**Kick-off: radio-controlled tracked chassis with thermal fogger**

Orchards, poultry houses and greenhouses are fogged on foot, with a hot, heavy machine in the operator's own cloud. Growers want a tracked carrier that takes the fogger in while the operator stays outside. We expect to sell 60 a year.

**Work**
- Thermal fog from at least 30 litres of liquid an hour; 12 litres aboard.
- Aim 50° to each side and 10° up and down. Aim changes between runs, never while driving.
- 100 kg on the deck besides the sprayer.
- 5 km/h on the flat; 25° banks up to 20 m long, fully laden, and it must hold there.
- Roll over 25 mm stones without lifting the whole machine; 90 mm under the belly, standing laden.
- 48 V supply, 2,000 W rated drive power, 30 minutes at that power.

**Size**
- 850 mm wide and 1,500 mm long with the barrel ahead, for greenhouse doors and our customers' trailers.
- 1,050 mm high in any setting, so the operator sees over it.
- 180 kg with empty tanks.

**Must fit**
- The rubber track our dealers stock: 150 mm wide, 60 mm pitch, drive lugs in the middle, a row of guide horns on either side.

**Environment and safety**
- Mud, rain and spray: electrics to IP54.
- Emergency stop to EN ISO 13850. Losing the radio link must stop and hold the machine.
- Whatever heats the fog will foul. Users must be able to take it out for cleaning with hand tools.

**Money and means**
- Build cost €9,500. Tooling €5,000 for the whole product.
- We are a sheet-metal and machining shop with one welder and two fitters. We have no presses for formed panels.

**Design reasoning**

**What a laden bank asks**

I take 158 kg for the machine, 14 kg of liquid and 100 kg on deck: 272 kg, or 2,670 N. Ten wheel stations share that, 267 N each. On a 25° bank the slope takes 2,670 × 0.423 = 1,130 N. With about 190 N of rolling drag, each track pulls 660 N. If a ridge leaves one station a side carrying everything, each takes 1,330 N.

**Deck free, tanks behind**

The fogger stands on the rear half of the deck and the tanks hang behind the hull. Tanks on the deck would shorten the machine but take the load's place. The length limit allows the overhang: 1,340 mm from tank strap to outlet. The 12 kg battery sits in the front bay, against the tanks' weight.

**Two motors that don't fit end to end**

Each track has its own motor, so the machine steers by speed difference. Motors in line with the sprockets would be simplest, but motor and brake are 213 mm long. Even a hull widened to the 850 mm limit leaves about 47 mm a side for a gearbox. So each motor lies lengthwise on a standard size 050 worm reducer, 7.5 to 1.

A 1,000 W motor at 1,500 rpm gives 6.4 N m. At 88% efficiency that is 42 N m at the sprocket, and 105 N m for a minute. Nine teeth of 60 mm pitch move the track 540 mm a turn, so 200 rpm gives 6.5 km/h. The bank asks 660 N × 0.086 m = 57 N m: above the rating, within the peak, and over in about 15 seconds.

This worm can run backwards, so each motor has a power-off brake of 18 N m. Holding the bank takes 48.5 / 7.5 = 6.5 N m, with no help from friction.

The sprocket overhangs its two 6005 bearings. At peak pull it loads the shaft with about 1,670 N, and the outer bearing with 1,670 × 75 / 30 = 4,200 N, under its static rating of about 6.5 kN. A 60 × 2 mm tube ties the two reducers together, so the tracks' pull bends the tube and not the 2 mm hull walls.

**Ten sprung stations**

Rigid wheels cost less, but each stone would then lift the machine onto one pair. I use trailing arms, each two 6 mm aluminium plates, with bought 150 mm coil-over shocks. Their springs are coiled to suit: 32 N/mm, fitted 9 mm short, so a long arm starts to move at about 170 N on the wheel. At an even share of the full load it sinks about 8 mm of its 48 mm.

The front arm has less room: a hard stop ends its shock's stroke at 21 mm and keeps it off its neighbour. It has 39 mm at the wheel. A load spread over the free deck lies forward, and on the long arms' springs it would leave the front arms about 20 mm, too little for a 25 mm stone. So the front springs have 5.5 working coils instead of 8.5, which makes them 49 N/mm, and they are painted white to tell them apart.

I estimate that with full tanks this load brings the weight's centre 50 mm ahead of the stations' middle, and puts about 400 N on each front arm's wheels, or 735 N on its shock. That takes 735 / 49 = 15 mm of spring, 9 mm of it already taken up in fitting. The other 6 mm are 11 mm at the wheel, so 28 mm are left.

Arms turn on bronze bushes. Their C45 shafts sit in the hull wall and in a 6 mm rib behind it, which carries the bending to the rim and, at the long arms, to the belly too. Wheels run in pairs either side of the guide horns, on double-row bearings, because the horns push at the rim in a skid turn.

**Keeping the track on**

Rising arms set track free, so a spring pushes the idler forward, with 410 N at first, and follows for up to 30 mm. Reversing hard could pull the idler back and let lugs jump, so after 2 mm it stands on a steel sleeve.

**Sheet where sheet will do**

Sixty a year and €5,000 of tooling rule out castings and pressed panels. Hull, covers and most of the mount are laser-cut S235, folded and welded, then powder coated. Side plates and arms are laser-cut 6061 with reamed seats. Wheels and sprockets are turned from sawn discs, then milled. Pins and shafts are turned.

**Heat for the fog**

Boiling 30 litres of water an hour takes 30 × 2.6 MJ / 3,600 s = 22 kW, about 450 A at 48 V. A heater is out. A petrol pulse-jet gives the heat and the blast with no turning parts, and its chamber pressure also drives the liquid. A 1.8 mm jet at 0.3 bar passes 0.6 × 2.5 mm² × 7.7 m/s, about 42 litres an hour.

The hot parts are 304 tube and sheet, TIG welded. From rear plate to nozzle is 810 mm; 600 K of heating lengthens it by 810 × 18e-6 × 600 = 9 mm. The nozzle therefore has 11 mm ahead of it in the outlet tube's hole, and a corrugated hose follows it. The engine is held by four M5 screws. With the nozzle out and the fogger swung aside, it draws out rearward past the tanks.

**Aimed by hand**

Aim changes only between runs, so motors on pan and tilt would buy nothing. The turntable slides on an acetal disc, and eye bolts clamp both axes. A pin in an arc slot stops the pan at 60° each way. The tilt clamp's slot alone would let the barrel drop 28.5°, into the deck. A pin in a shorter slot in the other cheek stops it at 15° down, with the outlet 32 mm above the deck's level, and at 16.5° up.

**Liquid under pressure**

Two rotomoulded polyethylene tanks hold about 7 litres each, with 5 mm walls and 60 mm corners for the 0.4 bar at which the relief valve opens. Their creep at that pressure is still to be worked out. One simple mould makes both.

**Power, radio and lines**

The 48 V, 35 Ah pack feeds both drivers through a 125 A fuse, the main switch and a contactor. The stop button or a lost radio link drops contactor, brakes, igniter and both valves. A pressure switch shuts the liquid off if the flame dies. Motor leads pass the bulkhead in grommets. Lines to the fogger run together in sleeves, with loops between the tanks that pay out as it pans and tilts.

**Building and reaching it**

The hull is welded and coated first. Track frames are built aside and bolted on, then the shaft units and geared motors. Each endless track goes on from the side with its sprocket inside it, before the outer wheels. Tie tube, electrics, tank bracket, rear cover and mount follow, then the fogger. The front cover slides in under the plinth, so it comes off without disturbing the mount and opens battery, fuse and drivers.

**Check against the brief**

- Fog, 30 l/h: 42 by the jet's sum, less what hoses and lift take; that and the engine's 22 kW are to be tested.
- Liquid, 12 l: met, 14.
- Aim: met with a bare deck, 60° each side, 15° down, 16.5° up. A deck load taller than about 105 mm blocks 10° down: the buyer must say how tall it gets, or the tilt axis must rise.
- Deck load, 100 kg: met if spread. Over the largest bay the 2 mm cover sees 0.33 × 0.0039 × 342² / 2² = 38 MPa, against 235 for S235. Small feet in mid-bay aren't covered: the buyer must name the load's footprint, or the cover needs a rib.
- Speed, 5 km/h: met, 6.5.
- Bank, 25°: motor torque and brake suffice. The reducer's short-time rating, grip and tipping are to be tested.
- Stones, 25 mm: 28 mm are left at the front arms under 100 kg spread over the free deck, but only about 26 mm once the tanks are empty. On estimated weights that is too close to call met: the wheel loads are to be weighed, and the front springs stiffened if need be. With a bare deck the weight's centre lies about 84 mm behind the stations' middle, and a front arm starts to move only at about 245 N. By estimate, a stone under one front arm then takes about 400 N of the machine's 1,690 N: the arm gives 11 mm, that corner rises by about 14 mm, and the stations further back carry the rest. A ridge under both tracks lifts the nose by about 24 mm.
- Belly, 90 mm standing laden: about 105 at an even share, and about 100 at the front end with the load spread over the free deck; to be tested. On full bump it falls to about 67.
- 48 V, 2,000 W, 30 minutes: met, 35 Ah / 49 A = 43 minutes.
- Width 850, length 1,500, height 1,050: met, at 756, 1,340 and 926 with the primer pump drawn out at full tilt.
- Mass, 180 kg: 158 estimated; to be weighed.
- Stocked track: met in width, 150 mm, pitch, 60 mm, lugs and horns. Dealers must confirm its length, 43 pitches.
- IP54, EN ISO 13850, and stopping and holding when the radio link is lost: to be tested.
- Burner out with hand tools: met, by four M5 screws and the nozzle.
- €9,500 and €5,000: not costed; quotes and shop hours must be added up before release. Hand aiming, standard reducers, laser-cut sheet and a shared tank mould serve them.

Two other weak spots remain. 304 scales in a pulse-jet chamber, so the engine is a part to renew; its life is to be tested, and the chamber made of 310 if that is short. And the drivers' 60 A limit sits just under the 61 A that each motor's full peak would draw: they must be set to hold 60 A, which leaves 103 N m.

design.py (build123d, millimetres) builds the pieces and their assembly, and ends with product, the parts list, where each made piece names the folder of its shop programs. Its other words: bodies: what moves as one, the first standing still; joins: how the copies of a body hold; joints: a tree, each at 0 in the pose drawn; stops: copies that meet at the end of a range; loops: pins that close a linkage; couples: gears, screws, belts and cables; rolls: how it runs on the floor; springs: their two ends; cables: drawn only; order: each copy with the way it comes from, and how far; show: about six seconds of the product at work; along: threaded on before the wire is fixed; carries: the load of its use; yearly: how many are made in a year; spec: the ratings, loads, sizes and flows of such a product; drives: what moves each axis; tools: tool points with their payload. Part 1 of 5:

FILE: design.py
"""Radio-controlled tracked chassis with a pulse-jet fogger. x is forward, y to the robot's left, z up."""

import math
from functools import cache

from build123d import *


SIDES = {"right": -1, "left": 1}
M3_CLEAR, M4_CLEAR, M5_CLEAR, M6_CLEAR, M8_CLEAR = 3.4, 4.5, 5.5, 6.6, 9
CLINCH = {3: (4.2, 6.3, 1.5), 4: (5.4, 7.9, 2), 5: (6.4, 8.7, 2)}  # self-clinching nuts: hole, diameter, height
RUN = 0.08  # a running or sliding fit, taken off the shaft
SLIP = 0.02  # a bearing or hub that is pushed on by hand and clamped
PRESS = 0.05
N7, K5, H7 = -0.02, 0.01, 0.01  # a bearing seat's size over its nominal one: a wheel's bore, a turning shaft, a housing's bore
FLOAT = 0.2  # end float of arms and shock eyes
LEAD = 0.5  # lead-in chamfer
END_THREAD, PIN_THREAD, TOOTH_THREAD = {6: 16, 8: 17, 10: 24}, 12.5, 11  # depths of blind threads

# Hull and deck
HULL_X, HULL_Y = 540, 215  # half length, half width
DECK_Z, CLEARANCE = 385, 115
WALL_T, BELLY_T, RIM_T, COVER_T, INNER_T = 2, 2, 5, 2, 2
GASKET_T, SEAL_GAP, LIMITER_D = 1.5, 1, 10  # the foam is squeezed by a third, down to the washers that lie in its holes
RIM_W, RIM_WEBS = 27, [(-135, -85), (151, 171)]
RIB_T, RIB_W, RIB_END_W, FRONT_RIB_FOOT = 6, 44, 18, 150
RIM_TOP = DECK_Z - COVER_T - SEAL_GAP
WALL_TOP = RIM_TOP - RIM_T
FLOOR_Z, INSIDE_Y = CLEARANCE + BELLY_T, HULL_Y - WALL_T
BELLY_R = 3
BELLY_LINE = [(-HULL_X, WALL_TOP), (-HULL_X, 170), (-460, CLEARANCE), (390, CLEARANCE), (HULL_X, 235), (HULL_X, WALL_TOP)]
BULKHEAD_X = (-128, 160)
CABLE_WAY, CABLE_WAY_Y, CABLE_WAY_Z = 25, (-140, -70, 0, 70, 140), 355  # through each bulkhead
GROMMET_LIP = 2
CABLE_WAY_AT = [(y, CABLE_WAY_Z) for y in CABLE_WAY_Y]
SEAM_X, SEAM_GAP, LIP_H = -122, 0.5, 12
DECK_SCREW_X, DECK_SCREW_Y, END_SCREW_Y = 527, 200, 66
REAR_SCREWS = [(-DECK_SCREW_X + 131.5 * k, s * DECK_SCREW_Y) for k in range(4) for s in (-1, 1)] + [(-DECK_SCREW_X, s * END_SCREW_Y) for s in (-1, 1)]
FRONT_SCREWS = [(DECK_SCREW_X - 127.8 * k, s * DECK_SCREW_Y) for k in range(6) for s in (-1, 1)] + [(DECK_SCREW_X, s * END_SCREW_Y) for s in (-1, 1)]
BEARER = (25, 370, 8)  # under each pair of the mount's screws
PANEL_AT, PANEL, PANEL_WINDOW = (-455, -83), (100, 160, 3), (70, 130)
PANEL_TOP = DECK_Z + SEAL_GAP + PANEL[2]
PANEL_SCREWS = [(x, y) for x in (-42, 42) for y in (-71, 0, 71)]
STOP_AT, START_AT, BREAKER_AT = (-20, -44), (-21, 24), (14, 0)  # on the panel
BUTTON_HOLE, BREAKER_HOLE = 16.2, (24, 56)
BREAKER_SCREWS = [(x, y) for x in (-11, 11) for y in (-41, 41)]
GLAND_Z, GLAND_HOLE = 345, 16.2  # in the rear wall
AERIAL_AT, CHARGE_AT = (90, 330), (-90, 330)  # y, z in the front wall

# Track: the standard 150 x 60 rubber track with middle drive lugs and two rows of guide horns
TRACK_Y, TRACK_W, TRACK_PITCH = 300, 150, 60
CARCASS_T, TREAD_H, CORD_DEPTH = 12, 10, 6
LUG_H, LUG_W, LUG_BASE, LUG_TOP = 18, 26, 30, 14
HORN_IN, HORN_W = 31, 9
BAR_W, BAR_TOP, BLOCK, STUD, STUD_Y, STUD_ANGLE = 11, 122, (27, 30), (31, 11, 7), 46, 45  # a stud: length, heel, toe
BAR_GROOVE, BLOCK_POCKET, STUD_GROOVE, GROOVE_DEPTH = (4, 104), (4, 20), (18, 3), 3
FIRST_BAR_X = -15  # a tread bar on the upper run
GROUND = CARCASS_T + TREAD_H

# Running gear: places are (x, z); _IN sizes run from the track's middle plane
PLATE_T, PLATE_IN, ARM_IN, WHEEL_IN, WHEEL_W = 6, 22, 30, 42, 30
PLATE_OUT, ARM_OUT = PLATE_IN + PLATE_T, ARM_IN + PLATE_T
WHEEL_D, ROLLER_D, IDLER_D, SPROCKET_D = 120, 72, 160, 160
AXLE_Z = GROUND + WHEEL_D / 2
STATION_PITCH, FIRST_WHEEL_X, ARM_L, ARM_ANGLE = 160, -353, 205, 35.5
ARM_PIN, SHOCK_L, SHOCK_ANGLE, SHOCK_STROKE = 102.5, 150, 113, 27
FRONT_PIVOT, FRONT_WHEEL, FRONT_ROLLER, FRONT_PIN, FRONT_SHOCK_ANGLE = (419, 189), (276, AXLE_Z), (381, 127), (356, 120), 106
TOP_ROLLERS = [(-205, 308), (112, 315)]
SPROCKET, IDLER = (-467, 240), (492, 271)
TAKE_UP, TENSION_GAP = (-8, 30), 2  # the idler's slots; under load it gives only the gap, and then stands on the sleeve
GUIDE_X = 392
TENSION_Z, ANCHOR_X = 291, 261  # the tensioner lies between the side plates, 27 under the track's lugs
ANCHOR, ANCHOR_TAB, SLEEVE_D, SLEEVE_SPIGOT, SLEEVE_FLANGE = (12, 30), 10, 16, 14, (26, 3)
TENSION_SPRING_D, TENSION_WIRE, TENSION_COILS, TENSION_FREE, TENSION_FITTED = 25, 3.5, 15, 115, 75  # 410 N on the idler, 225 N in the track
TENSION_WASHER, NUT_H, THIN_NUT_H, NUT_TRAVEL, STUD_L = (30, 2.5), 8.4, 5, (-22, 12), 110
YOKE_T, YOKE_R, YOKE_X, YOKE_THREAD, STUD_IN = 20, 19, 373, 23, 20
SPRING_SEAT_X = ANCHOR_X + ANCHOR[0] / 2 + SLEEVE_FLANGE[1]
NOTCH_X, NOTCH_FLOOR = (346, 364), 248  # a spanner reaches the tension nuts through it
PLATE_SPACER_AT, NOSE_SPACER_AT, STANDOFF_AT = (238, 300), (383, 212), [(-292, 260), (186, 260)]
PLATE_OUTLINE = [(-346, 205), (-341, 245), (-347, 275), (-339, 297), (-316, 298), (-285, 290), (-236, 292), (-222, 325), (-188, 325), (-170, 314), (86, 322),
                 (97, 332), (127, 332), (138, 323), (NOTCH_X[0], 323), (NOTCH_X[0], NOTCH_FLOOR), (NOTCH_X[1], NOTCH_FLOOR), (NOTCH_X[1], 302),
                 (532, 300), (546, 271), (532, 243), (452, 230), (450, 170), (408, 165), (355, 183),
                 (312, 181), (272, 181), (240, 197), (165, 197), (148, 181), (112, 181), (80, 195), (5, 195), (-12, 181), (-48, 181), (-80, 192), (-152, 191),
                 (-172, 181), (-208, 181), (-240, 188), (-316, 188)]
PLATE_WINDOWS = [[(-313, 217), (-282, 248), (-215, 252), (-238, 222)], [(-156, 210), (-98, 244), (-83, 217)], [(-94, 255), (-81, 277), (-32, 259), (-50, 245), (-82, 238)],
                 [(-36, 238), (-24, 253), (21, 246), (14, 221), (-16, 221)], [(27, 219), (36, 242), (62, 247), (76, 222)], [(38, 271), (38, 287), (86, 288), (82, 273)],
                 [(73, 252), (94, 254), (112, 240), (100, 218)], [(131, 243), (153, 257), (166, 246), (146, 230)], [(151, 217), (208, 252), (223, 222)],
                 [(193, 288), (226, 290), (244, 275), (216, 255)], [(254, 230), (280, 242), (293, 229), (264, 217)], [(273, 296), (329, 298), (327, 283), (281, 282)],
                 [(310, 213), (317, 224), (348, 214), (343, 204), (316, 203)]]
PLATE_PORT, PLATE_PORT_AT = 29, (259, 257)
PLATE_SMALL_HOLES = [(-133, 260), (27, 260), (-306, 274), (221, 303), (255, 303)]
ARM_HEAD_R, ARM_NECK_R, ARM_END_R, ROLLER_BOSS_R = 28, 21, 17, 15
PIVOT_D, PIVOT_BODY_D, BUSH_D, BUSH_FLANGE = 16, 28, 20, (28, 1.8)
PIVOT_SPIGOT = (15, WALL_T + RIB_T - 0.5)  # it locates the track frame in wall and rib
PIVOT_SHOULDER = TRACK_Y - ARM_OUT - 2 * FLOAT - HULL_Y
PIVOT_L = TRACK_Y + ARM_OUT + 2 * FLOAT - HULL_Y
STANDOFF_D, STANDOFF_L = 18, TRACK_Y - PLATE_OUT - HULL_Y
AXLE_D, AXLE_BODY_D, AXLE_END, SPACER_D = 12, 20, 78, 17
AXLE_STEP, AXLE_RELIEF = 62, (7.7, 2.5)  # where the M10 end begins
WHEEL_BEARING = (AXLE_D, 28, 12)  # 3001: its two rows take the guide horns' push in a skid turn
WHEEL_CLIP = (29.4, 1.3, 1.2)  # DIN 472 28: groove, its width, ring
SEAT_Z, NUT_BORE, WHEEL_HOLLOW, WHEEL_RIM = 10, 24, (35, 113), 4
WHEEL_WEB = 10  # the spokes' depth: they carry the guide horns' push from rim to hub
BEARING_IN = WHEEL_IN + SEAT_Z
SPOKES, WINDOW_R = 5, 2.2
WHEEL_WINDOW = [(18, 27.5), (37, 29.5), (WHEEL_D / 2 - WHEEL_RIM, 16)]  # radius and half angle of a window's corners
FORK_WINDOW = (42, 14)  # radius of its apex, half angle at the rim
ROLLER_DISH = (64, 30, 4)
IDLER_RECESS, IDLER_HOLES = (140, 3), (6, 48, 25)
IDLER_HOLLOW = (38, 148, 21)  # in its back: hub, rim, depth
GUIDE_D = 16
PIN_D, PIN_COLLAR_D, EYE_D, EYE_W = 15, 19, 21, 11  # the shock's collar goes on over its eye
SHOCK_D, SHOCK_BORE, SHOCK_ROD_D, SHOCK_TOP, SHOCK_GLAND, PISTON_H = 24, 16, 10, 88, 8, 6
FREE_STROKE = 21  # then a rubber buffer cushions a long arm, and a hard bump stop keeps the front arm off its neighbour
SPRING_D, SPRING_WIRE, SPRING_COILS, SPRING_FREE, SPRING_FITTED, SPRING_FOOT, COLLAR_H = 38, 5.5, 8.5, 109, 100, 28, 8
FRONT_SPRING_COILS = 5.5  # 49 N/mm instead of 32, as a deck load lies forward; all else is as in the other springs

# Track drive
TEETH, TOOTH_SCREW_R, DISC_T, SPROCKET_Z, SPROCKET_RECESS = 9, 68, 4, (-28, 22), 104  # z runs outward from the track's middle plane
GAP_ROOT, GAP_ANGLE, GAP_R, GAP_FLOOR = (59.5, 9.5), 24, 6.5, -15  # the gap between two teeth takes a lug of the 150 x 60 track
HUB_SCREWS, HUB_CIRCLE_R, HUB_FLANGE_D, HUB_PILOT_D, HUB_BORE = 6, 26, 70, 40, 24
HUB_BACK, HUB_FLANGE, HUB_FLANGE_T, HUB_FACE, HUB_WASHER = -24, -6, 8, SPROCKET_Z[1] + DISC_T, (36, 5)
SHAFT_D, REDUCER_SEAT_D, SHAFT_COLLAR_D = 25, 24.97, 30
SEAL_LEAD = (27.3, 3.7)  # DIN 3760: the seal's lip goes on over a taper of 20 degrees
DRIVE_BEARING = (SHAFT_D, 47, 12)  # 6005
HOUSING_FLANGE, HOUSING_D, HOUSING_L, HOUSING_THROAT = (104, 10), 62, 58, 38
PILOT_D, HOUSING_PILOT_L, REDUCER_PILOT_L = 70, 10, 2.5  # the spigot of a size 050 worm reducer; it and the housing's meet in the adapter
ADAPTER_SCREWS = [(0, -44), (0, 44)]
BEARING_Z, BEARING_GAP, SEAL_W = 4, 18, 7
OUTER_BEARING_Z = BEARING_Z + DRIVE_BEARING[2] + BEARING_GAP
COLLAR_Z = OUTER_BEARING_Z + DRIVE_BEARING[2]
HOUSING_CLIP, SHAFT_CLIP = (49.5, 1.85, 1.75), (23.9, 1.3, 1.2)  # DIN 472 47 and DIN 471 25
HUB_Z = TRACK_Y + HUB_BACK - HULL_Y
SHAFT_FROM, SHAFT_TO = -106, TRACK_Y + HUB_FACE - HULL_Y - 0.5
WORM_KEY, WORM_KEY_Z, HUB_KEY, HUB_KEY_Z = (8, 7, 50, 4), -62, (8, 7, 45, 4), HUB_Z + 25  # DIN 6885 A: width, height, length, depth in the shaft
FLANGE_CIRCLE_R = 42.5  # the output face of a size 050 worm reducer: 4 x M8 on 85
FLANGE_HOLES = [(FLANGE_CIRCLE_R * math.cos(math.radians(a)), FLANGE_CIRCLE_R * math.sin(math.radians(a))) for a in (45, 135, 225, 315)]
REDUCER_Y, REDUCER_HALF, WORM_RISE, REDUCER_FLANGE_X, RATIO = 154, 44, 50, 80, 7.5
ADAPTER_T = INSIDE_Y - REDUCER_Y - REDUCER_HALF
TIE, TIE_FLANGE, TIE_SHIM_T = (60, 2), (84, 6), 3  # the tracks' pull bends this tube between the reducers, and not the hull's walls
TIE_END = REDUCER_Y - REDUCER_HALF - TIE_SHIM_T - TIE_FLANGE[1]
MOTOR_D, MOTOR_L, MOTOR_FLANGE_T, MOTOR_BOLTS, MOTOR_SHAFT_D, BRAKE = 110, 170, 12, 92, 19, (103, 43)
MOTOR_BOX, MOTOR_BOX_AT = (44, 28, 36), (0, 63, 145)

# Electrics
TRAY_X, TRAY_Y, TRAY_Z = (-95, 152), 190, 142
DRIVER, DRIVER_AT, DRIVER_HOLES = (130, 100, 50), [(-5, -125), (-5, 125)], [(x, y) for x in (-71, 71) for y in (-35, 35)]
CONTACTOR_AT, FUSE_AT, CONVERTER_AT, RECEIVER_AT, FOOT_HOLES = (115, -125), (115, 0), (115, 125), (55, 0), [(0, -42), (0, 42)]
CONVERTER, RECEIVER = (68, 72, 32), (30, 66, 18)
BOARD, BOARD_AT, BOARD_HOLES, BOARD_RISE = (110, 100, 1.6), (-25, 0), [(x, y) for x in (-50, 50) for y in (-45, 45)], 10
BOARD_PLUGS = {"supply": (48, 28), "receiver": (48, 0), "contactor": (48, -28), "right brake": (-48, -33), "stop": (-48, -18), "start": (-48, -4), "fogger": (-48, 14), "left brake": (-48, 33),
               "right driver": (-14, -44), "left driver": (-14, 44)}
BATTERY, BATTERY_X = (200, 300, 190), 275
DRIVER_STUDS, CONTACTOR_STUDS = [(-48, 18 * k, 58) for k in range(-2, 3)], [(-13, 0, 76), (13, 0, 76)]  # the tops of the terminals; a driver's are U, V, W, plus and minus
DRIVER_HALL, DRIVER_CONTROL = (-DRIVER[0] / 2, -15, 28), (-34, DRIVER[1] / 2, 38)  # its sockets; both drivers are the same unit, and stand the same way round
FUSE_STUDS, BATTERY_STUDS = [(0, -24, 40), (0, 24, 40)], [(-70, y, 202) for y in (-70, 0, 60)]
BATTERY_STOP_H, BATTERY_PAD, BATTERY_PAD_Y, BATTERY_PAD_GAP = 30, (60, 30, 3), 128, 2
BATTERY_LEDGE, BATTERY_STRAP_W, BATTERY_SCREWS = 40, 70, [(x, y) for x in (-20, 20) for y in (-169, 169)]

# Pan and tilt mount
PLINTH_X, PLINTH, PAN_X = -186, (272, 356, 45), -180
PLINTH_TOP = DECK_Z + PLINTH[2]
PLINTH_SPACER, KING_PIN_BORE, TILT_PIN_BORE = (16, 3), 8.2, 6.2
PLINTH_RELIEF = 4  # the skirt stands clear of the front cover, which lifts off its gasket and is drawn forward
MOUNT_SCREWS = [(x, y) for x in (-70, 30) for y in (-80, 80)]  # about the pan axis, all on the rear cover
BASE_D, BASE_T, SLIDE_DISC = 256, 10, (220, 2)
TABLE_Z, TABLE_R, TABLE_T, TABLE_NOSE = PLINTH_TOP + BASE_T + SLIDE_DISC[1], 122, 8, (118, 92)
SUNK_HEAD, SUNK = 17.92, 0.2  # ISO 10642 M8, and how deep it lies under the face
PAN, PAN_LIMIT, PAN_STOP_R, PAN_STOP_D = -27, 60, 70, 10
PAN_LOCK = (10, -122)
TILT, CLAMP_SLOT, PIVOT_AT, HANG = 4.5, (-33, 12), (56, 684), 40
TILT_RANGE = (-19.5, CLAMP_SLOT[1])  # a stop in the left cheek keeps the hot barrel off deck and tracks at every pan angle
TILT_PIN_D, TILT_FLOAT = 12, 0.5
CHEEK_IN, CHEEK_T, CLAMP_R, CLAMP_ANGLE = 79.5, 5, 144, 7
CHEEK_TOP, CHEEK_TOP_R = (60, 680), 31
CHEEK_REAR, CHEEK_FRONT = [(-63, 0), (-65, 57), (-58, 132)], 110  # height above the turntable
CRADLE_T, CRADLE_IN, CRADLE_R = 5, 73.5, 14
RAIL, RAIL_Z = (20, 2), -72  # two square tubes from saddle to front plate carry the fogger
BOSS_D, BOSS_L = 14, 10  # tapped bosses in the brackets; the clamp's stands out to meet the cheek

# Fogger: x along the barrel from under the tilt axis, y across, z from the barrel's axis
GUARD_D, GUARD_X, GUARD_T, GUARD_SEAM = 146, (-185, 120), 1, 0.5
SLOT, SLOT_PITCH = (14, 4), 20
GUARD_SEAM_AT, GUARD_ROWS, GUARD_SLOTS = 55, (100, 7, 34), (15, 14)  # rows: first angle from the left side over the top, pitch, count; slots: margin, count
BARREL_D, BARREL_END = (100, 80), 584
BARREL_SEAM_AT, BARREL_ROWS, BARREL_SLOTS = -45, (-24, 13.8, 24), (14, 21)
END_T, REAR_T, RING_T = 3, 5, 2
FRONT_FACE, ENGINE_X = GUARD_X[1] + END_T, GUARD_X[0] - REAR_T  # the engine is screwed to the rear ring, and is drawn out rearward to be cleaned
BARREL_FROM = FRONT_FACE + RING_T
REAR_BORE, ENGINE_SCREW_R, ENGINE_SCREW_AT, AIR_HOLE_R = 114, 65, (15, 165, 225, 315), 50
BARREL_FLANGE, BARREL_SCREW_R, BARREL_EAR_R, BARREL_PLAY = 106, 60, 6, 0.6  # the outlet tube slides in the guard's front ring as it grows hot
OUTLET_D, OUTLET_T, OUTLET_X = 63.5, 1.2, (60, 765)
JACKET_D, JACKET_T, JACKET_FROM = 102, 1, -178
CHAMBER_D, CHAMBER_T, CHAMBER_X, CONE_END, RESONATOR_D, RESONATOR_END = 76, 1.5, (-165, -50), 30, 34, 700
NECK_D, NOZZLE_X, SPIDER_X = 28, 620, 540
NOZZLE_JET, NOZZLE_LINE, NOZZLE_TURN = 1.8, 4, 55  # jet and line pass 40 litres an hour at 0.3 bar; the nozzle lies low on the left side
SOCKET_D, SOCKET_R = 14, (13, 27)  # from and to, off the resonator's axis
NOZZLE_TIP, NOZZLE_JET_L, NOZZLE_BODY, NOZZLE_FLATS, NOZZLE_THREAD, NOZZLE_RELIEF = (6, 18), 4, 19, (12, 9), 10, (1.5, 2)
NOZZLE_WAY, NOZZLE_GROWTH = 26, 10  # the hole in the outlet tube leaves room for the hot resonator's growth
SPINE_TOP, SPINE_Y, SPINE_T = 90, (-2, 68), 2
PUMP_D, PUMP_T, PUMP_AT, PUMP_X, POST_X, POST_W, POST_T = 28, 1, (20, 155), (-145, 136), (-109, 83), 32, 1.5
PUMP_PLUG, PUMP_CAP_L, GUIDE_LIP, ROD_D, GRIP, PISTON_L, PISTON_X = 16, 20, 2, 8, (24, 62), 14, -116
PUMP_CAP_BORE, PUMP_BARB_BORE, PUMP_CAP_PORT = 3, (4, 26), (5, -9)  # the starter's air comes in by the port
PLUG_SCREW_Z, PLUG_THREAD, PLUG_RING_Z = 5, 6.5, 12  # a screw through the tube's far side holds each plug
GRIP_FLUTES, GRIP_FLUTE_R, GRIP_FLUTE_L, GRIP_FLUTE_DEPTH = 8, 7, 40, 1.3
PUMP_BORE, PUMP_STROKE = PUMP_D - 2 * PUMP_T, PUMP_X[1] - PUMP_PLUG - PISTON_X - PISTON_L
PUMP_L, PUMP_LEAD = PUMP_X[1] - PUMP_X[0], (1.5, 20)  # ISO 3601-2: length and angle of the lead-in for the cap's O-ring
PLUG_D = PUMP_BORE - 0.3
PLUG_GROOVE = (PUMP_BORE - 4.2, 3.4)  # for an O-ring of 2.5 cord
CUP, CUP_SEAT, ROD_TAIL, PUMP_VENT = (18, 5.5), 6, 12, (3, 9)  # on every pull, air comes in by the guide's vent and passes the cup's lip
FUEL_TANK, FUEL_X, FUEL_Z, FUEL_T = (130, 40), (-150, GUARD_X[1] - END_T), -105, 1.5
FILLER_AT, FILLER, FILLER_THREAD, ELBOW = (48, FUEL_Z + 5.5), (26, 40), 20, (26.9, 1.6, 28.5)  # elbow and neck lead out from under the guard, above the tank
TANK_EARS, TANK_EAR_R = [(-46, RAIL_Z), (46, RAIL_Z)], 7  # the fuel tank hangs on four screws and carries nothing
PICKUP_T, PICKUP_X, PICKUP_GAP, PICKUP_BEND = 0.5, -10, 0.5, (15, 20)  # its mouth lies on the floor at the tank's middle, so that it draws at every tilt
MANIFOLD_GASKET_T = 1
FLAME_SWITCH_AT, FLAME_GROOVE = (0, -22), (5, 2)  # the groove brings it the chamber's pressure
MANIFOLD_T, CHANNEL, PORT_D, PORT_AT = 16, (24, 6.5), 20, [(-42, 72), (42, 72)]
MANIFOLD_SCREWS = [(-23, -8), (23, -8), (-42, 33), (42, 33), (0, 52)]
CARB_SCREW, INSULATOR_T, CARB_L, PRESSURE_TAP_AT = 19, 10, 60, (0, 17)
TAP_AT, FUEL_TAP_AT, SOLENOID_AT, STARTER_AT, STARTER_FEET = (-46, -44), (-45, -114), (30, -76.5), (-125, 57), [(-53, -2), (53, -2)]
STARTER, STARTER_RISE = (38, 92), 22
STARTER_LEAD_X, STARTER_LEADS = -20, (-12, 0, 12, 24)
SADDLE_HOLE = 12  # for the liquid hose
VALVE_BOSS, VALVE_THREAD, VALVE_SPIGOT = (15, 17), 10, (6, 12)
TAP_BOSS_L, TAP_L, TAP_INLET, TAP_TURN, HOSE_ELBOW = 12, 36, (14, 18), 70, (19, 20)  # inlet and elbow: height of the side arm, its reach
PUMP_SCREWS = [(x, y) for x in (-50, -10) for y in (-23, 23)]  # on a carburettor's fuel pump

# Tanks and their bracket
BRACKET_T, SHELF_Z, SHELF_END, BRACKET_TOP = 3, 234, -651, 372
BRACKET_SCREWS = [(y, z) for y in (-70, 70) for z in (275, 350)]
BRACKET_OUTLINE = [(-HULL_X, SHELF_Z - BRACKET_T), (SHELF_END, SHELF_Z - BRACKET_T), (SHELF_END, 282), (-575, 470), (-HULL_X, 470)]
BRACKET_HOLES, BRACKET_HOLE_D, STRAP_SLOTS, STRAP_SLOT = [(-572, 347), (-572, 276)], 42, [(-623, 276), (-558, 432)], (14, 36)
TANK, TANK_AT, TANK_R, TANK_EDGE_R, TANK_T = (144, 190, 350), (-620, 105), 60, 36, 5
NECK_THREAD, NECK_BORE, CAP_D, CAP_H, CAP_FLUTES = (56, 3), 44, 68, 24, 8
NECK_H, NECK_SPIGOT, CAP_ROOM, CAP_RELIEF, CAP_GASKET_T, CAP_GAP = 20, 50, 20.5, 4.5, 2, 1.6
FLUTE_R, FLUTE_DEPTH, FLUTE_FOOT = 16, 2.5, 6
LINK_D, LINK_HOLE, LINK_Z = 16, 20, (49, 301)  # the tees' spigots, tight in their grommets
LINK_BARB, LINK_REACH = 18, 26  # the barb catches behind the grommet
RISER_D, RISER_Z = 8, TANK[2] + NECK_H / 2  # the air opens into the tank's neck, above the liquid
RISER_Y = TANK_AT[1] - (NECK_BORE - RISER_D) / 2
TANK_PAD, TANK_PAD_AT = (20, 30, HULL_Y - BRACKET_T - TANK_AT[1] - TANK[1] / 2), (-618, 315)  # the pads keep the tanks on their spigots
STRAP_W, STRAP_T, STRAP_SLANT, TOP_STRAP = 25, 1.5, (15, 22), (38, 3, -51)  # the slanted turn: its rise and angle
STRAP_WAY = (-572, -552)  # through the shelf
BUNDLE, BUNDLE_END = [(-525, 55, 400), (-455, 72, 399), (-377, 70, 473)], (-205, 24, -88)  # its end is in the fogger's sizes
TRANSMITTER_AT, TRANSMITTER_TURN, TRANSMITTER_LEAN, TRANSMITTER = (142, 62), -42, 10, (168, 172, 42)


def polar(origin, length, angle):
    return origin[0] + length * math.cos(math.radians(angle)), origin[1] + length * math.sin(math.radians(angle))


def less(a, b):
    return a[0] - b[0], a[1] - b[1]


def heading(a, b):
    return math.degrees(math.atan2(b[1] - a[1], b[0] - a[0]))


ROAD_WHEELS = [(FIRST_WHEEL_X + k * STATION_PITCH, AXLE_Z) for k in range(4)] + [FRONT_WHEEL]
PIVOTS = [polar(w, ARM_L, ARM_ANGLE) for w in ROAD_WHEELS[:4]] + [FRONT_PIVOT]
LOWER_PINS = [polar(p, -ARM_PIN, ARM_ANGLE) for p in PIVOTS[:4]] + [FRONT_PIN]
UPPER_PINS = [polar(p, SHOCK_L, SHOCK_ANGLE) for p in LOWER_PINS[:4]] + [polar(FRONT_PIN, SHOCK_L, FRONT_SHOCK_ANGLE)]
TRACK_WHEELS = [(SPROCKET, SPROCKET_D / 2), (ROAD_WHEELS[0], WHEEL_D / 2), (FRONT_WHEEL, WHEEL_D / 2), (FRONT_ROLLER, ROLLER_D / 2), (IDLER, IDLER_D / 2),
                (TOP_ROLLERS[1], ROLLER_D / 2), (TOP_ROLLERS[0], ROLLER_D / 2)]
LOW, HIGH = (Align.CENTER, Align.CENTER, Align.MIN), (Align.CENTER, Align.CENTER, Align.MAX)
SECTION = Plane((0, 0, 0), x_dir=(0, 1, 0), z_dir=(1, 0, 0))  # sketches of (y, z), extruded along x


# ---- Sketch helpers

def outline(points, radius=0):
    with BuildSketch() as sketch:
        Polygon(*(points if sum(a[0] * b[1] - a[1] * b[0] for a, b in zip(points, points[1:] + points[:1])) > 0 else points[::-1]), align=None)
        if radius:
            fillet(sketch.vertices(), radius)
    return sketch.sketch


def tangents(wheels):
    """For circles listed anticlockwise: the outward normal, in degrees, of the tangent that leaves each for the next."""
    return [heading(a, b) - math.degrees(math.acos((r - s) / math.dist(a, b))) for (a, r), (b, s) in zip(wheels, wheels[1:] + wheels[:1])]


def wrap(wheels, beyond=0):
    """The face inside a band drawn tight round circles, listed anticlockwise."""
    normals = tangents(wheels)
    with BuildSketch() as sketch:
        with BuildLine():
            for k, (centre, r) in enumerate(wheels):
                after, s = wheels[(k + 1) % len(wheels)]
                arrive, sweep = normals[k - 1], (normals[k] - normals[k - 1]) % 360
                ThreePointArc(*[polar(centre, r + beyond, arrive + sweep * f) for f in (0, 0.5, 1)])
                Line(polar(centre, r + beyond, normals[k]), polar(after, s + beyond, normals[k]))
        make_face()
    return sketch.sketch


def strip(points, t, inner):
    """The section of a bent sheet: it lies to the left of the line through the points."""
    def side(shift):
        at = polar(points[0], shift, heading(*points[:2]) + 90)
        start = at
        for a, b, c in zip(points, points[1:], points[2:]):
            way, turn = heading(a, b), (heading(b, c) - heading(a, b) + 180) % 360 - 180
            r = inner + t if turn > 0 else -inner
            centre = polar(polar(b, -abs(r * math.tan(math.radians(turn / 2))), way), r, way + 90)
            arc = [polar(centre, r - shift, way - 90 + turn * f) for f in (0, 0.5, 1)]
            edges.extend([Edge.make_line(at, arc[0]), Edge.make_three_point_arc(*arc)])
            at = arc[2]
        end = polar(points[-1], shift, heading(*points[-2:]) + 90)
        edges.append(Edge.make_line(at, end))
        return start, end

    edges = []
    for a, b in zip(side(0), side(t)):
        edges.append(Edge.make_line(a, b))
    return Face(Wire(edges))


def holes(d, places):
    with Locations(*places):
        Circle(d / 2, mode=Mode.SUBTRACT)


def turned(*points):
    """A piece revolved about z from (diameter, z) points."""
    with BuildPart() as part:
        with BuildSketch(Plane.XZ):
            add(outline([(d / 2, z) for d, z in points]))
        revolve(axis=Axis.Z)
    return part.part


def sleeve(outer, bore, length, lead=0.0):
    if lead:
        return turned((bore, 0), (outer - 2 * lead, 0), (outer, lead), (outer, length - lead), (outer - 2 * lead, length), (bore, length))
    return turned((bore, 0), (outer, 0), (outer, length), (bore, length))


def drill_point(d):
    return 0.3 * d


TAP_DRILL = {3: 2.5, 4: 3.3, 5: 4.2, 6: 5, 8: 6.8, 10: 8.5}
COARSE = {3: 0.5, 4: 0.7, 5: 0.8, 6: 1, 8: 1.25, 10: 1.5}


def blind_thread(m, depth, face=0, way=-1, pitch=None):
    """(diameter, z) points of a blind tapped hole, from its drill point out to the face."""
    core, drilled = m - pitch if pitch else TAP_DRILL[m], depth + 3 * (pitch or COARSE[m])
    return [(0, face + way * (drilled + drill_point(core))), (core, face + way * drilled), (core, face + way * depth), (m, face + way * depth), (m, face)]


# ---- Hull and deck

def make_hull_side():
    with BuildPart() as side:
        with BuildSketch() as flat:
            add(outline(BELLY_LINE))
            fillet([v for v in flat.vertices() if v.Y < WALL_TOP - 1], BELLY_R + BELLY_T)
            holes(PILOT_D + 0.3, [SPROCKET])
            with Locations(SPROCKET):
                holes(M8_CLEAR, FLANGE_HOLES)
                holes(M6_CLEAR, ADAPTER_SCREWS)
            holes(PIVOT_SPIGOT[0] + 0.3, PIVOTS)
            holes(M6_CLEAR, STANDOFF_AT)
        extrude(amount=WALL_T)
    return side.part


def rib(pivot, foot):
    """It carries a pivot shaft's bending to belly and rim. The pivot is the origin."""
    half = [(RIB_END_W / 2, foot - pivot[1]), (RIB_W / 2, -PIVOT_BODY_D / 2), (RIB_W / 2, PIVOT_BODY_D / 2), (RIB_END_W / 2, WALL_TOP - pivot[1])]
    with BuildPart() as part:
        with BuildSketch():
            add(outline(half + [(-x, z) for x, z in half[::-1]], 2))
            holes(PIVOT_SPIGOT[0] + 0.3, [(0, 0)])
        extrude(amount=RIB_T)
    return part.part


def make_pivot_rib():
    return rib(PIVOTS[0], FLOOR_Z)


def make_front_pivot_rib():
    return rib(FRONT_PIVOT, FRONT_RIB_FOOT)


def make_belly():
    with BuildPart() as belly:
        extrude(Plane.XZ * strip(BELLY_LINE, BELLY_T, BELLY_R), amount=INSIDE_Y, both=True)
        with BuildSketch(SECTION.offset(-HULL_X)):
            with Locations(*BRACKET_SCREWS):
                Circle(M8_CLEAR / 2)
            with Locations((0, GLAND_Z)):
                Circle(GLAND_HOLE / 2)
        with BuildSketch(SECTION.offset(HULL_X - BELLY_T)):
            with Locations(AERIAL_AT, CHARGE_AT):
                Circle(GLAND_HOLE / 2)
        extrude(amount=BELLY_T, mode=Mode.SUBTRACT)
    return belly.part


def rim_face(screw):
    edges = [RIM_W - HULL_X, *[x for web in RIM_WEBS for x in web], HULL_X - RIM_W]
    with BuildSketch() as rim:
        RectangleRounded(2 * HULL_X, 2 * HULL_Y, 1)
        for x0, x1 in zip(edges[::2], edges[1::2]):
            with Locations(((x0 + x1) / 2, 0)):
                RectangleRounded(x1 - x0, 2 * (HULL_Y - RIM_W), 8, mode=Mode.SUBTRACT)
        holes(screw, REAR_SCREWS + FRONT_SCREWS)
    return rim.sketch


def make_hull_rim():
    with BuildPart() as rim:
        extrude(rim_face(5), amount=RIM_T)
    return rim.part


def make_deck_gasket():
    with BuildPart() as gasket:
        extrude(rim_face(LIMITER_D + 0.4), amount=GASKET_T)
    return gasket.part


def make_bulkhead():
    with BuildPart() as bulkhead:
        with BuildSketch() as flat:
            with Locations((0, (FLOOR_Z + WALL_TOP) / 2)):
                Rectangle(2 * INSIDE_Y, WALL_TOP - FLOOR_Z)
            chamfer(flat.vertices(), 8)
            holes(CABLE_WAY, CABLE_WAY_AT)
            with Locations((-100, 200), (100, 200)):
                RectangleRounded(150, 100, 20, mode=Mode.SUBTRACT)
        extrude(amount=INNER_T)
    return bulkhead.part


def tray_holes():
    feet = [(at[0] + x, at[1] + y) for at in (CONTACTOR_AT, FUSE_AT, CONVERTER_AT, RECEIVER_AT) for x, y in FOOT_HOLES]
    return feet + [(at[0] + x, at[1] + y) for at in DRIVER_AT for x, y in DRIVER_HOLES], [(BOARD_AT[0] + x, BOARD_AT[1] + y) for x, y in BOARD_HOLES]


def make_electrics_tray():
    with BuildPart() as tray:
        line = [(TRAY_Y, FLOOR_Z), (TRAY_Y, TRAY_Z), (-TRAY_Y, TRAY_Z), (-TRAY_Y, FLOOR_Z)]
        extrude(SECTION.offset(TRAY_X[0]) * strip(line, INNER_T, INNER_T), amount=TRAY_X[1] - TRAY_X[0], dir=(1, 0, 0))
        for m, places in zip((4, 3), tray_holes()):
            with Locations(*[(*p, TRAY_Z) for p in places]):
                Hole(CLINCH[m][0] / 2, INNER_T)
    return tray.part


def make_battery_tray():
    y, edge = BATTERY[1] / 2 + 1 + INNER_T, BATTERY_SCREWS[-1][1] + 12
    with BuildPart() as tray:
        line = [(-edge, BATTERY_LEDGE - INNER_T), (-y, BATTERY_LEDGE - INNER_T), (-y, 0), (y, 0), (y, BATTERY_LEDGE - INNER_T), (edge, BATTERY_LEDGE - INNER_T)]
        extrude(SECTION * strip(line, INNER_T, INNER_T), amount=BATTERY[0] / 2 + 1, both=True)
        with Locations(*[(*p, BATTERY_LEDGE) for p in BATTERY_SCREWS]):
            Hole(CLINCH[5][0] / 2, INNER_T)
    return tray.part


def make_battery_stop():
    with BuildPart() as stop:
        with BuildSketch():
            RectangleRounded(BATTERY[1] + 2 + 2 * INNER_T, BATTERY_STOP_H, 2, align=(Align.CENTER, Align.MIN))
        extrude(amount=INNER_T)
    return stop.part


def make_battery_pad():
    with BuildPart() as pad:
        with BuildSketch():
            RectangleRounded(*BATTERY_PAD[:2], 3)
        extrude(amount=BATTERY_PAD[2])
    return pad.part


def make_battery_strap():
    y, edge, top = BATTERY[1] / 2 + 1, BATTERY_SCREWS[-1][1] + 12, INNER_T + BATTERY[2] + BATTERY_PAD_GAP
    with BuildPart() as strap:
        line = [(-edge, BATTERY_LEDGE), (-y, BATTERY_LEDGE), (-y, top), (y, top), (y, BATTERY_LEDGE), (edge, BATTERY_LEDGE)]
        extrude(SECTION * strip(line, INNER_T, INNER_T), amount=BATTERY_STRAP_W / 2, both=True)
        with Locations(*[(*p, BATTERY_LEDGE + INNER_T) for p in BATTERY_SCREWS]):
            Hole(M5_CLEAR / 2, INNER_T)
    return strap.part


def make_rear_cover():
    y = HULL_Y + 2 * COVER_T + LEAD
    with BuildPart() as cover:
        line = [(y, COVER_T - LIP_H), (y, COVER_T), (-y, COVER_T), (-y, COVER_T - LIP_H)]
        extrude(SECTION.offset(-HULL_X) * strip(line, COVER_T, COVER_T), amount=HULL_X + SEAM_X - SEAM_GAP / 2, dir=(1, 0, 0))
        with BuildSketch():
            with Locations(*REAR_SCREWS):
                Circle(M5_CLEAR / 2)
            with Locations(*[(PAN_X + x, y) for x, y in MOUNT_SCREWS]):
                Circle(M8_CLEAR / 2)
            with Locations(PANEL_AT):
                RectangleRounded(*PANEL_WINDOW, 4)
                with Locations(*PANEL_SCREWS):
                    Circle(CLINCH[3][0] / 2)
        extrude(amount=COVER_T, mode=Mode.SUBTRACT)
    return cover.part


def make_front_cover():
    with BuildPart() as cover:
        with BuildSketch():
            with Locations(((SEAM_X + SEAM_GAP / 2 + HULL_X) / 2, 0)):
                RectangleRounded(HULL_X - SEAM_X - SEAM_GAP / 2, 2 * HULL_Y, 2)
            holes(M5_CLEAR, FRONT_SCREWS)
        extrude(amount=COVER_T)
    return cover.part


def make_deck_bearer():
    with BuildPart() as bearer:
        with BuildSketch():
            RectangleRounded(*BEARER[:2], 3)
            holes(8, [(0, y) for x, y in MOUNT_SCREWS if x < 0])
        extrude(amount=BEARER[2])
    return bearer.part


def make_panel_gasket():
    with BuildPart() as gasket:
        with BuildSketch():
            RectangleRounded(*PANEL[:2], 4)
            RectangleRounded(*PANEL_WINDOW, 4, mode=Mode.SUBTRACT)
            holes(LIMITER_D + 0.4, PANEL_SCREWS)
        extrude(amount=GASKET_T)
    return gasket.part


def make_switch_panel():
    with BuildPart() as panel:
        with BuildSketch():
            RectangleRounded(*PANEL[:2], 4)
            holes(M3_CLEAR, PANEL_SCREWS)
            holes(BUTTON_HOLE, [STOP_AT, START_AT])
            with Locations(BREAKER_AT):
                RectangleRounded(*BREAKER_HOLE, 1, mode=Mode.SUBTRACT)
                holes(3, BREAKER_SCREWS)
        extrude(amount=PANEL[2])
    return panel.part


# ---- Track

@cache
def track_runs():
    """The arcs and straights of the cord layer, anticlockwise: length, start, outward normal there, and radius (0 on a straight)."""
    normals, runs = tangents(TRACK_WHEELS), []
    for k, (centre, r) in enumerate(TRACK_WHEELS):
        after, s = TRACK_WHEELS[(k + 1) % len(TRACK_WHEELS)]
        r, leave = r + CORD_DEPTH, polar(centre, r + CORD_DEPTH, normals[k])
        runs.append((r * math.radians((normals[k] - normals[k - 1]) % 360), polar(centre, r, normals[k - 1]), normals[k - 1], r))
        runs.append((math.dist(leave, polar(after, s + CORD_DEPTH, normals[k])), leave, normals[k], 0))
    return runs


TRACK_L = sum(run[0] for run in track_runs())
TRACK_LINKS = round(TRACK_L / TRACK_PITCH)


def on_track(link):
    """The point on the track's inner face and its outward normal, so many pitches from the first bar."""
    runs = track_runs()
    s = (sum(run[0] for run in runs[:-3]) + runs[-3][1][0] - FIRST_BAR_X + link * TRACK_L / TRACK_LINKS) % TRACK_L
    for length, start, normal, r in runs:
        if s <= length:
            turn = math.degrees(s / r) if r else 0
            at = polar(polar(start, -r, normal), r, normal + turn) if r else polar(start, s, normal + 90)
            return polar(at, -CORD_DEPTH, normal + turn), normal + turn
        s -= length


# a tooth stands midway between the two lugs at the sprocket's rear
SPROCKET_PHASE = min((on_track(k + 0.5) for k in range(TRACK_LINKS)), key=lambda place: place[0][0])[1]


def make_track():
    with BuildPart() as link:  # x along the track, y outward, z across
        with BuildSketch(Plane.YZ):
            add(outline([(CORD_DEPTH, -TRACK_W / 2 + 1), (CARCASS_T + 1, -TRACK_W / 2 + 1), (GROUND, -BAR_TOP / 2), (GROUND, BAR_TOP / 2), (CARCASS_T + 1, TRACK_W / 2 - 1), (CORD_DEPTH, TRACK_W / 2 - 1)]))
        extrude(amount=BAR_W / 2, both=True)
        with BuildSketch(Plane.XZ.offset(-CORD_DEPTH)):
            Rectangle(*BLOCK)
        extrude(amount=CORD_DEPTH - GROUND)
        with BuildSketch(Plane.XZ.offset(-GROUND)):
            Rectangle(*BAR_GROOVE)
            with GridLocations(BAR_W + BLOCK_POCKET[0], 0, 2, 1):
                Rectangle(*BLOCK_POCKET)
        extrude(amount=GROOVE_DEPTH, mode=Mode.SUBTRACT)
        with BuildSketch():
            add(outline([(-LUG_BASE / 2, 3), (-LUG_TOP / 2, -LUG_H), (LUG_TOP / 2, -LUG_H), (LUG_BASE / 2, 3)]))
        extrude(amount=LUG_W / 2, both=True)
        for z in (HORN_IN, -HORN_IN - HORN_W):
            with BuildSketch(Plane.XY.offset(z)):
                add(outline([(-LUG_BASE / 2, 3), (-LUG_TOP / 2, -LUG_H), (LUG_TOP / 2, -LUG_H), (LUG_BASE / 2, 3)]))
            extrude(amount=HORN_W)
    with BuildPart() as studs:
        (length, heel, toe), pair = STUD, [Location((0, s * STUD_Y), -s * STUD_ANGLE) for s in (-1, 1)]
        with BuildSketch(Plane.XZ.offset(-CORD_DEPTH)), Locations(*pair):
            add(wrap([(((heel - length) / 2, 0), heel / 2), (((length - toe) / 2, 0), toe / 2)]))
        extrude(amount=CORD_DEPTH - GROUND + 2)
        with BuildSketch(Plane.XZ.offset(2 - GROUND)), Locations(*pair):
            Rectangle(*STUD_GROOVE)
        extrude(amount=GROOVE_DEPTH, mode=Mode.SUBTRACT)
    with BuildPart() as track:
        with BuildSketch():
            add(wrap(TRACK_WHEELS, CARCASS_T))
            add(wrap(TRACK_WHEELS), mode=Mode.SUBTRACT)
        extrude(amount=TRACK_W / 2, both=True)
        blocks = [(shape, *on_track(k + shift)) for k in range(TRACK_LINKS) for shape, shift in ((link.part, 0), (studs.part, 0.5))]
        add([solid.moved(Location((*at, 0), (0, 0, normal - 90))) for shape, at, normal in blocks for solid in shape.solids()], clean=False)
    return track.part


# ---- Suspension

def travel_slot(at, width):
    with Locations((at[0] + sum(TAKE_UP) / 2, at[1])):
        SlotCenterToCenter(TAKE_UP[1] - TAKE_UP[0], width, mode=Mode.SUBTRACT)


def make_side_plate():
    with BuildPart() as plate:
        with BuildSketch():
            add(outline(PLATE_OUTLINE, 8))
            add([outline(window, 2) for window in PLATE_WINDOWS], mode=Mode.SUBTRACT)
            holes(PLATE_PORT, [PLATE_PORT_AT])
            holes(M6_CLEAR, PLATE_SMALL_HOLES + STANDOFF_AT)
            holes(PIVOT_D, PIVOTS)
            holes(AXLE_D + 0.2, TOP_ROLLERS)
            holes(M8_CLEAR, UPPER_PINS + [PLATE_SPACER_AT, NOSE_SPACER_AT])
            travel_slot(IDLER, AXLE_BODY_D + 0.5)
            travel_slot((GUIDE_X, IDLER[1]), GUIDE_D + 0.5)
            with Locations((ANCHOR_X, TENSION_Z)):
                Rectangle(ANCHOR[0] + 0.4, ANCHOR_TAB + 0.4, mode=Mode.SUBTRACT)
        extrude(amount=PLATE_T)
    return plate.part


def make_swing_arm():
    """The pivot is the origin, and the axle lies along -x."""
    with BuildPart() as arm:
        with BuildSketch() as flat:
            add(wrap([((0, 0), ARM_NECK_R), ((-ARM_L, 0), ARM_END_R)]))
            Circle(ARM_HEAD_R)
            fillet([v for v in flat.vertices() if -ARM_HEAD_R < v.X < -5], 30)
            holes(BUSH_D, [(0, 0)])
            holes(AXLE_D + 0.2, [(-ARM_L, 0)])
            holes(M8_CLEAR, [(-ARM_PIN, 0)])
            holes(6, [(-53, 3)])
            add(outline([(-44, 3), (-22, 12), (-22, -13)], 5), mode=Mode.SUBTRACT)
            for x, length, width in ((-79, 21, 9), (-135, 40, 5)):
                with Locations((x, 2)):
                    SlotOverall(length, width, mode=Mode.SUBTRACT)
        extrude(amount=PLATE_T)
    return arm.part


def make_front_arm():
    """The pivot is the origin; drawn as it stands."""
    wheel, roller, pin = (less(p, FRONT_PIVOT) for p in (FRONT_WHEEL, FRONT_ROLLER, FRONT_PIN))
    with BuildPart() as arm:
        with BuildSketch():
            add(wrap([((0, 0), ARM_HEAD_R - 3), (wheel, ARM_END_R), (roller, ROLLER_BOSS_R)]))
            holes(BUSH_D, [(0, 0)])
            holes(AXLE_D + 0.2, [wheel, roller])
            holes(M8_CLEAR, [pin])
            with Locations(polar(wheel, 64, heading(wheel, (0, 0)) + 2)):
                SlotOverall(28, 8, rotation=heading(wheel, (0, 0)), mode=Mode.SUBTRACT)
        extrude(amount=PLATE_T)
    return arm.part


def make_pivot_bush():
    d, (flange, t), end = BUSH_D + PRESS, BUSH_FLANGE, PLATE_T + FLOAT
    return turned((PIVOT_D + 0.6, -t), (flange, -t), (flange, 0), (d, 0), (d, end - LEAD), (d - 0.6, end), (PIVOT_D, end), (PIVOT_D, 0.3 - t))


def make_pivot_shaft():
    d, (spigot, reach) = PIVOT_D - RUN, PIVOT_SPIGOT
    return turned(*blind_thread(10, END_THREAD[10], -reach, 1), (spigot - 2, -reach), (spigot, 1 - reach), (spigot, 0), (PIVOT_BODY_D - 2 * LEAD, 0), (PIVOT_BODY_D, LEAD),
                  (PIVOT_BODY_D, PIVOT_SHOULDER), (d, PIVOT_SHOULDER), (d, PIVOT_L - LEAD), (d - 2 * LEAD, PIVOT_L), *blind_thread(8, END_THREAD[8], PIVOT_L)[::-1])


def make_frame_standoff():
    return turned(*blind_thread(6, END_THREAD[6], 0, 1), (STANDOFF_D - 2 * LEAD, 0), (STANDOFF_D, LEAD), (STANDOFF_D, STANDOFF_L - LEAD), (STANDOFF_D - 2 * LEAD, STANDOFF_L),
                  *blind_thread(6, END_THREAD[6], STANDOFF_L)[::-1])


def axle(shoulder):
    seat, root, relief = AXLE_D - SLIP, AXLE_RELIEF[0], AXLE_STEP + AXLE_RELIEF[1]
    half = [(AXLE_BODY_D, shoulder), (seat, shoulder), (seat, AXLE_STEP - LEAD), (seat - 2 * LEAD, AXLE_STEP), (root, AXLE_STEP), (root, relief), (10, relief), (10, AXLE_END - 1),
            (8, AXLE_END), (0, AXLE_END)]
    return turned(*[(d, -z) for d, z in half[::-1]], *half)


def make_wheel_axle():
    return axle(ARM_IN)


def make_roller_axle():
    return axle(PLATE_IN)


def make_wheel_spacer():
    return sleeve(SPACER_D, AXLE_D + 0.2, BEARING_IN - ARM_OUT, 0.3)


def make_roller_spacer():
    return sleeve(SPACER_D, AXLE_D + 0.2, BEARING_IN - PLATE_OUT, 0.3)

def shock_pin(half):
    d, collar = PIN_D - RUN, -EYE_W / 2 - FLOAT
    return turned(*blind_thread(8, PIN_THREAD, -half, 1), (PIN_COLLAR_D, -half), (PIN_COLLAR_D, collar), (d, collar), (d, half - 0.3), (d - 0.6, half), *blind_thread(8, PIN_THREAD, half)[::-1])


def make_lower_shock_pin():
    return shock_pin(ARM_IN)


def make_upper_shock_pin():
    return shock_pin(PLATE_IN)


def make_lower_shock_sleeve():
    return sleeve(PIN_COLLAR_D, PIN_D + 0.1, ARM_IN - EYE_W / 2 - FLOAT, 0.3)


def make_upper_shock_sleeve():
    return sleeve(PIN_COLLAR_D, PIN_D + 0.1, PLATE_IN - EYE_W / 2 - FLOAT, 0.3)


def shock_eye(z):
    with Locations((0, 0, z)):
        Cylinder(EYE_D / 2, EYE_W, rotation=(90, 0, 0))
        Cylinder(PIN_D / 2, SHOCK_D, rotation=(90, 0, 0), mode=Mode.SUBTRACT)


def make_shock_body():
    under = SHOCK_TOP - SHOCK_GLAND
    floor = under - PISTON_H - SHOCK_STROKE
    with BuildPart() as body:
        add(turned((0, 5), (10, 5), (10, 11), (SHOCK_D, 15), (SHOCK_D, 44), (SHOCK_D - 2, 45), (SHOCK_D - 2, SHOCK_TOP), (SHOCK_ROD_D + 0.1, SHOCK_TOP), (SHOCK_ROD_D + 0.1, under),
                   (SHOCK_BORE, under), (SHOCK_BORE, floor), (0, floor)))
        shock_eye(0)
    return body.part


def make_shock_rod():
    under, seat = SHOCK_TOP - SHOCK_GLAND, SPRING_FOOT + SPRING_FITTED
    with BuildPart() as rod:
        add(turned((0, under - PISTON_H), (SHOCK_BORE - 0.1, under - PISTON_H), (SHOCK_BORE - 0.1, under), (SHOCK_ROD_D, under), (SHOCK_ROD_D, seat - 4), (26, seat - 4), (26, seat),
                   (SPRING_D, seat), (SPRING_D, seat + 3), (10, seat + 9), (10, SHOCK_L - 5), (0, SHOCK_L - 5)))
        shock_eye(SHOCK_L)
    return rod.part


def make_shock_bump_stop():
    foot, top = SHOCK_TOP + FREE_STROKE, SPRING_FOOT + SPRING_FITTED - 4
    return turned((SHOCK_ROD_D, foot), (17, foot), (22, top), (SHOCK_ROD_D, top))


def make_shock_collar():
    return turned((SHOCK_D, -COLLAR_H), (SPRING_D - 6, -COLLAR_H), (SPRING_D, -4), (SPRING_D, 0), (SHOCK_D, 0))


def make_shock_spring():
    return sleeve(SPRING_D, SPRING_D - 2 * SPRING_WIRE, SPRING_FITTED)


def make_front_shock_spring():
    """Springs are drawn as sleeves: this one differs in its FRONT_SPRING_COILS."""
    return make_shock_spring()


def wheel_bore(face):
    """(diameter, z) points through a wheel's hub, from its outer face: room for the nut, the bearing's seat and the circlip's groove."""
    seat, (groove, width, _) = WHEEL_BEARING[1] + N7, WHEEL_CLIP
    top = SEAT_Z + WHEEL_BEARING[2]
    return [(NUT_BORE, face), (NUT_BORE, top), (seat, top), (seat, SEAT_Z), (groove, SEAT_Z), (groove, SEAT_Z - width), (seat, SEAT_Z - width), (seat, LEAD), (seat + 2 * LEAD, 0)]


def tread(d):
    return [(d - 2, 0), (d, 1), (d, WHEEL_W - 1), (d - 2, WHEEL_W)]


def wheel_windows():
    """The large window between two spokes, about +x, and the small one in the fork of the next spoke."""
    (hub, a), (fork, b), (rim, c) = WHEEL_WINDOW
    spoke = 180 / SPOKES
    with BuildSketch() as large:
        with BuildLine():
            Polyline(polar((0, 0), hub, -a), polar((0, 0), fork, -b), polar((0, 0), rim, -c))
            ThreePointArc(polar((0, 0), rim, -c), (rim, 0), polar((0, 0), rim, c))
            Polyline(polar((0, 0), rim, c), polar((0, 0), fork, b), polar((0, 0), hub, a))
            ThreePointArc(polar((0, 0), hub, a), (hub, 0), polar((0, 0), hub, -a))
        make_face()
        fillet(large.vertices(), WINDOW_R)
    with BuildSketch() as small:
        with BuildLine():
            Polyline(polar((0, 0), rim, spoke + FORK_WINDOW[1]), polar((0, 0), FORK_WINDOW[0], spoke), polar((0, 0), rim, spoke - FORK_WINDOW[1]))
            ThreePointArc(*[polar((0, 0), rim, spoke + f * FORK_WINDOW[1]) for f in (-1, 0, 1)])
        make_face()
        fillet(small.vertices(), WINDOW_R)
    return [large.face(), small.face()]


def road_wheel_blank():
    return turned(*tread(WHEEL_D), *wheel_bore(WHEEL_W))


def make_road_wheel():
    with BuildPart() as wheel:
        add(road_wheel_blank())
        with BuildSketch():
            Circle(WHEEL_HOLLOW[1] / 2)
            Circle(WHEEL_HOLLOW[0] / 2, mode=Mode.SUBTRACT)
        extrude(amount=WHEEL_W - WHEEL_WEB, mode=Mode.SUBTRACT)
        with BuildSketch(Plane.XY.offset(WHEEL_W)):
            with PolarLocations(0, SPOKES):
                add(wheel_windows())
        extrude(amount=-WHEEL_WEB, mode=Mode.SUBTRACT)
    return wheel.part


def make_roller():
    rim, floor, depth = ROLLER_DISH
    return turned(*tread(ROLLER_D), (rim, WHEEL_W), (floor, WHEEL_W - depth), *wheel_bore(WHEEL_W - depth))


def idler_blank():
    d, depth = IDLER_RECESS
    return turned(*tread(IDLER_D), (d + 2 * depth, WHEEL_W), (d, WHEEL_W - depth), *wheel_bore(WHEEL_W - depth))


def make_idler():
    count, radius, d = IDLER_HOLES
    with BuildPart() as idler:
        add(idler_blank())
        with BuildSketch():
            Circle(IDLER_HOLLOW[1] / 2)
            Circle(IDLER_HOLLOW[0] / 2, mode=Mode.SUBTRACT)
        extrude(amount=IDLER_HOLLOW[2], mode=Mode.SUBTRACT)
        with PolarLocations(radius, count):
            Hole(d / 2)
    return idler.part


def make_slider_plate():
    """The idler's axis is the origin."""
    guide, back = GUIDE_X - IDLER[0], NOTCH_X[1] - IDLER[0]
    with BuildPart() as plate:
        with BuildSketch():
            add(outline([(back, -26), (22, -26), (22, 34), (back, 34)], 3))
            holes(AXLE_D + 0.2, [(0, 0)])
            holes(M8_CLEAR, [(guide, 0)])
        extrude(amount=PLATE_T)
    return plate.part


def make_guide_bar():
    half = [(AXLE_BODY_D, PLATE_IN - FLOAT), (GUIDE_D, PLATE_IN - FLOAT), (GUIDE_D, ARM_IN - LEAD), (GUIDE_D - 2 * LEAD, ARM_IN), *blind_thread(8, PIN_THREAD, ARM_IN)[::-1]]
    return turned(*[(d, -z) for d, z in half[::-1]], *half)


def make_tension_anchor():
    with BuildPart() as anchor:
        with BuildSketch():
            Rectangle(2 * PLATE_IN, ANCHOR[1])
            Rectangle(2 * PLATE_OUT - 1, ANCHOR_TAB)
            holes(SLEEVE_SPIGOT + 0.3, [(0, 0)])
        extrude(amount=ANCHOR[0])
    return anchor.part


def make_tension_sleeve():
    """It seats and guides the spring, guides the stud, and stops the idler when the track pulls hard. The spring's seat is z = 0."""
    (flange, t), end = SLEEVE_FLANGE, TENSION_FITTED - TENSION_GAP
    foot = -t - ANCHOR[0]
    return turned((10.5, foot), (SLEEVE_SPIGOT - 2 * LEAD, foot), (SLEEVE_SPIGOT, foot + LEAD), (SLEEVE_SPIGOT, -t), (flange, -t), (flange, 0), (SLEEVE_D, 0), (SLEEVE_D, end - LEAD),
                  (SLEEVE_D - 2 * LEAD, end), (10.5, end))


def make_tension_spring():
    return sleeve(TENSION_SPRING_D, TENSION_SPRING_D - 2 * TENSION_WIRE, TENSION_FITTED)


def make_tension_yoke():
    """It lies on guide bar and idler axle, and carries the stud. The idler's axis is the origin."""
    guide, (back, rise) = GUIDE_X - IDLER[0], less((YOKE_X, TENSION_Z), IDLER)
    with BuildPart() as yoke:
        with BuildSketch():
            add(outline([(back, -YOKE_R), (YOKE_R, -YOKE_R), (YOKE_R, YOKE_R), (back + 60, YOKE_R), (back + 40, rise + 12), (back, rise + 12)], 4))
            holes(AXLE_BODY_D + 0.3, [(0, 0), (guide, 0)])
        extrude(amount=YOKE_T)
        with Locations(Location((back, rise, YOKE_T / 2), (0, -90, 0))):
            add(turned(*blind_thread(10, YOKE_THREAD), (0, 0)), mode=Mode.SUBTRACT)
    return yoke.part


# ---- Track drive

TOOTH_SCREWS = [polar((0, 0), TOOTH_SCREW_R, 360 * k / TEETH) for k in range(TEETH)]
HUB_HOLES = [polar((0, 0), HUB_CIRCLE_R, 360 * (k + 0.5) / HUB_SCREWS) for k in range(HUB_SCREWS)]


def sprocket_blank():
    back, face = SPROCKET_Z
    return turned((SPROCKET_RECESS, back), (SPROCKET_D - 3, back), (SPROCKET_D, back + 1.5), (SPROCKET_D, face), (HUB_PILOT_D, face), (HUB_PILOT_D, HUB_FLANGE + LEAD),
                  (HUB_PILOT_D + 2 * LEAD, HUB_FLANGE), (SPROCKET_RECESS, HUB_FLANGE))


def tooth_gap():
    """About +x, drawn on past the rim."""
    tip = polar(GAP_ROOT, 40, GAP_ANGLE)
    return outline([GAP_ROOT, (GAP_ROOT[0], -GAP_ROOT[1]), (tip[0], -tip[1]), tip], GAP_R)


def make_sprocket():
    with BuildPart() as sprocket:
        add(sprocket_blank())
        with BuildSketch(Plane.XY.offset(GAP_FLOOR)):
            with PolarLocations(0, TEETH, 180 / TEETH):
                add(tooth_gap())
        extrude(amount=SPROCKET_Z[1] - GAP_FLOOR, mode=Mode.SUBTRACT)
        with Locations(*HUB_HOLES):
            Hole(M6_CLEAR / 2)
        with Locations(*TOOTH_SCREWS):
            add(turned(*blind_thread(6, TOOTH_THREAD, SPROCKET_Z[1]), (0, SPROCKET_Z[1])), mode=Mode.SUBTRACT)
    return sprocket.part
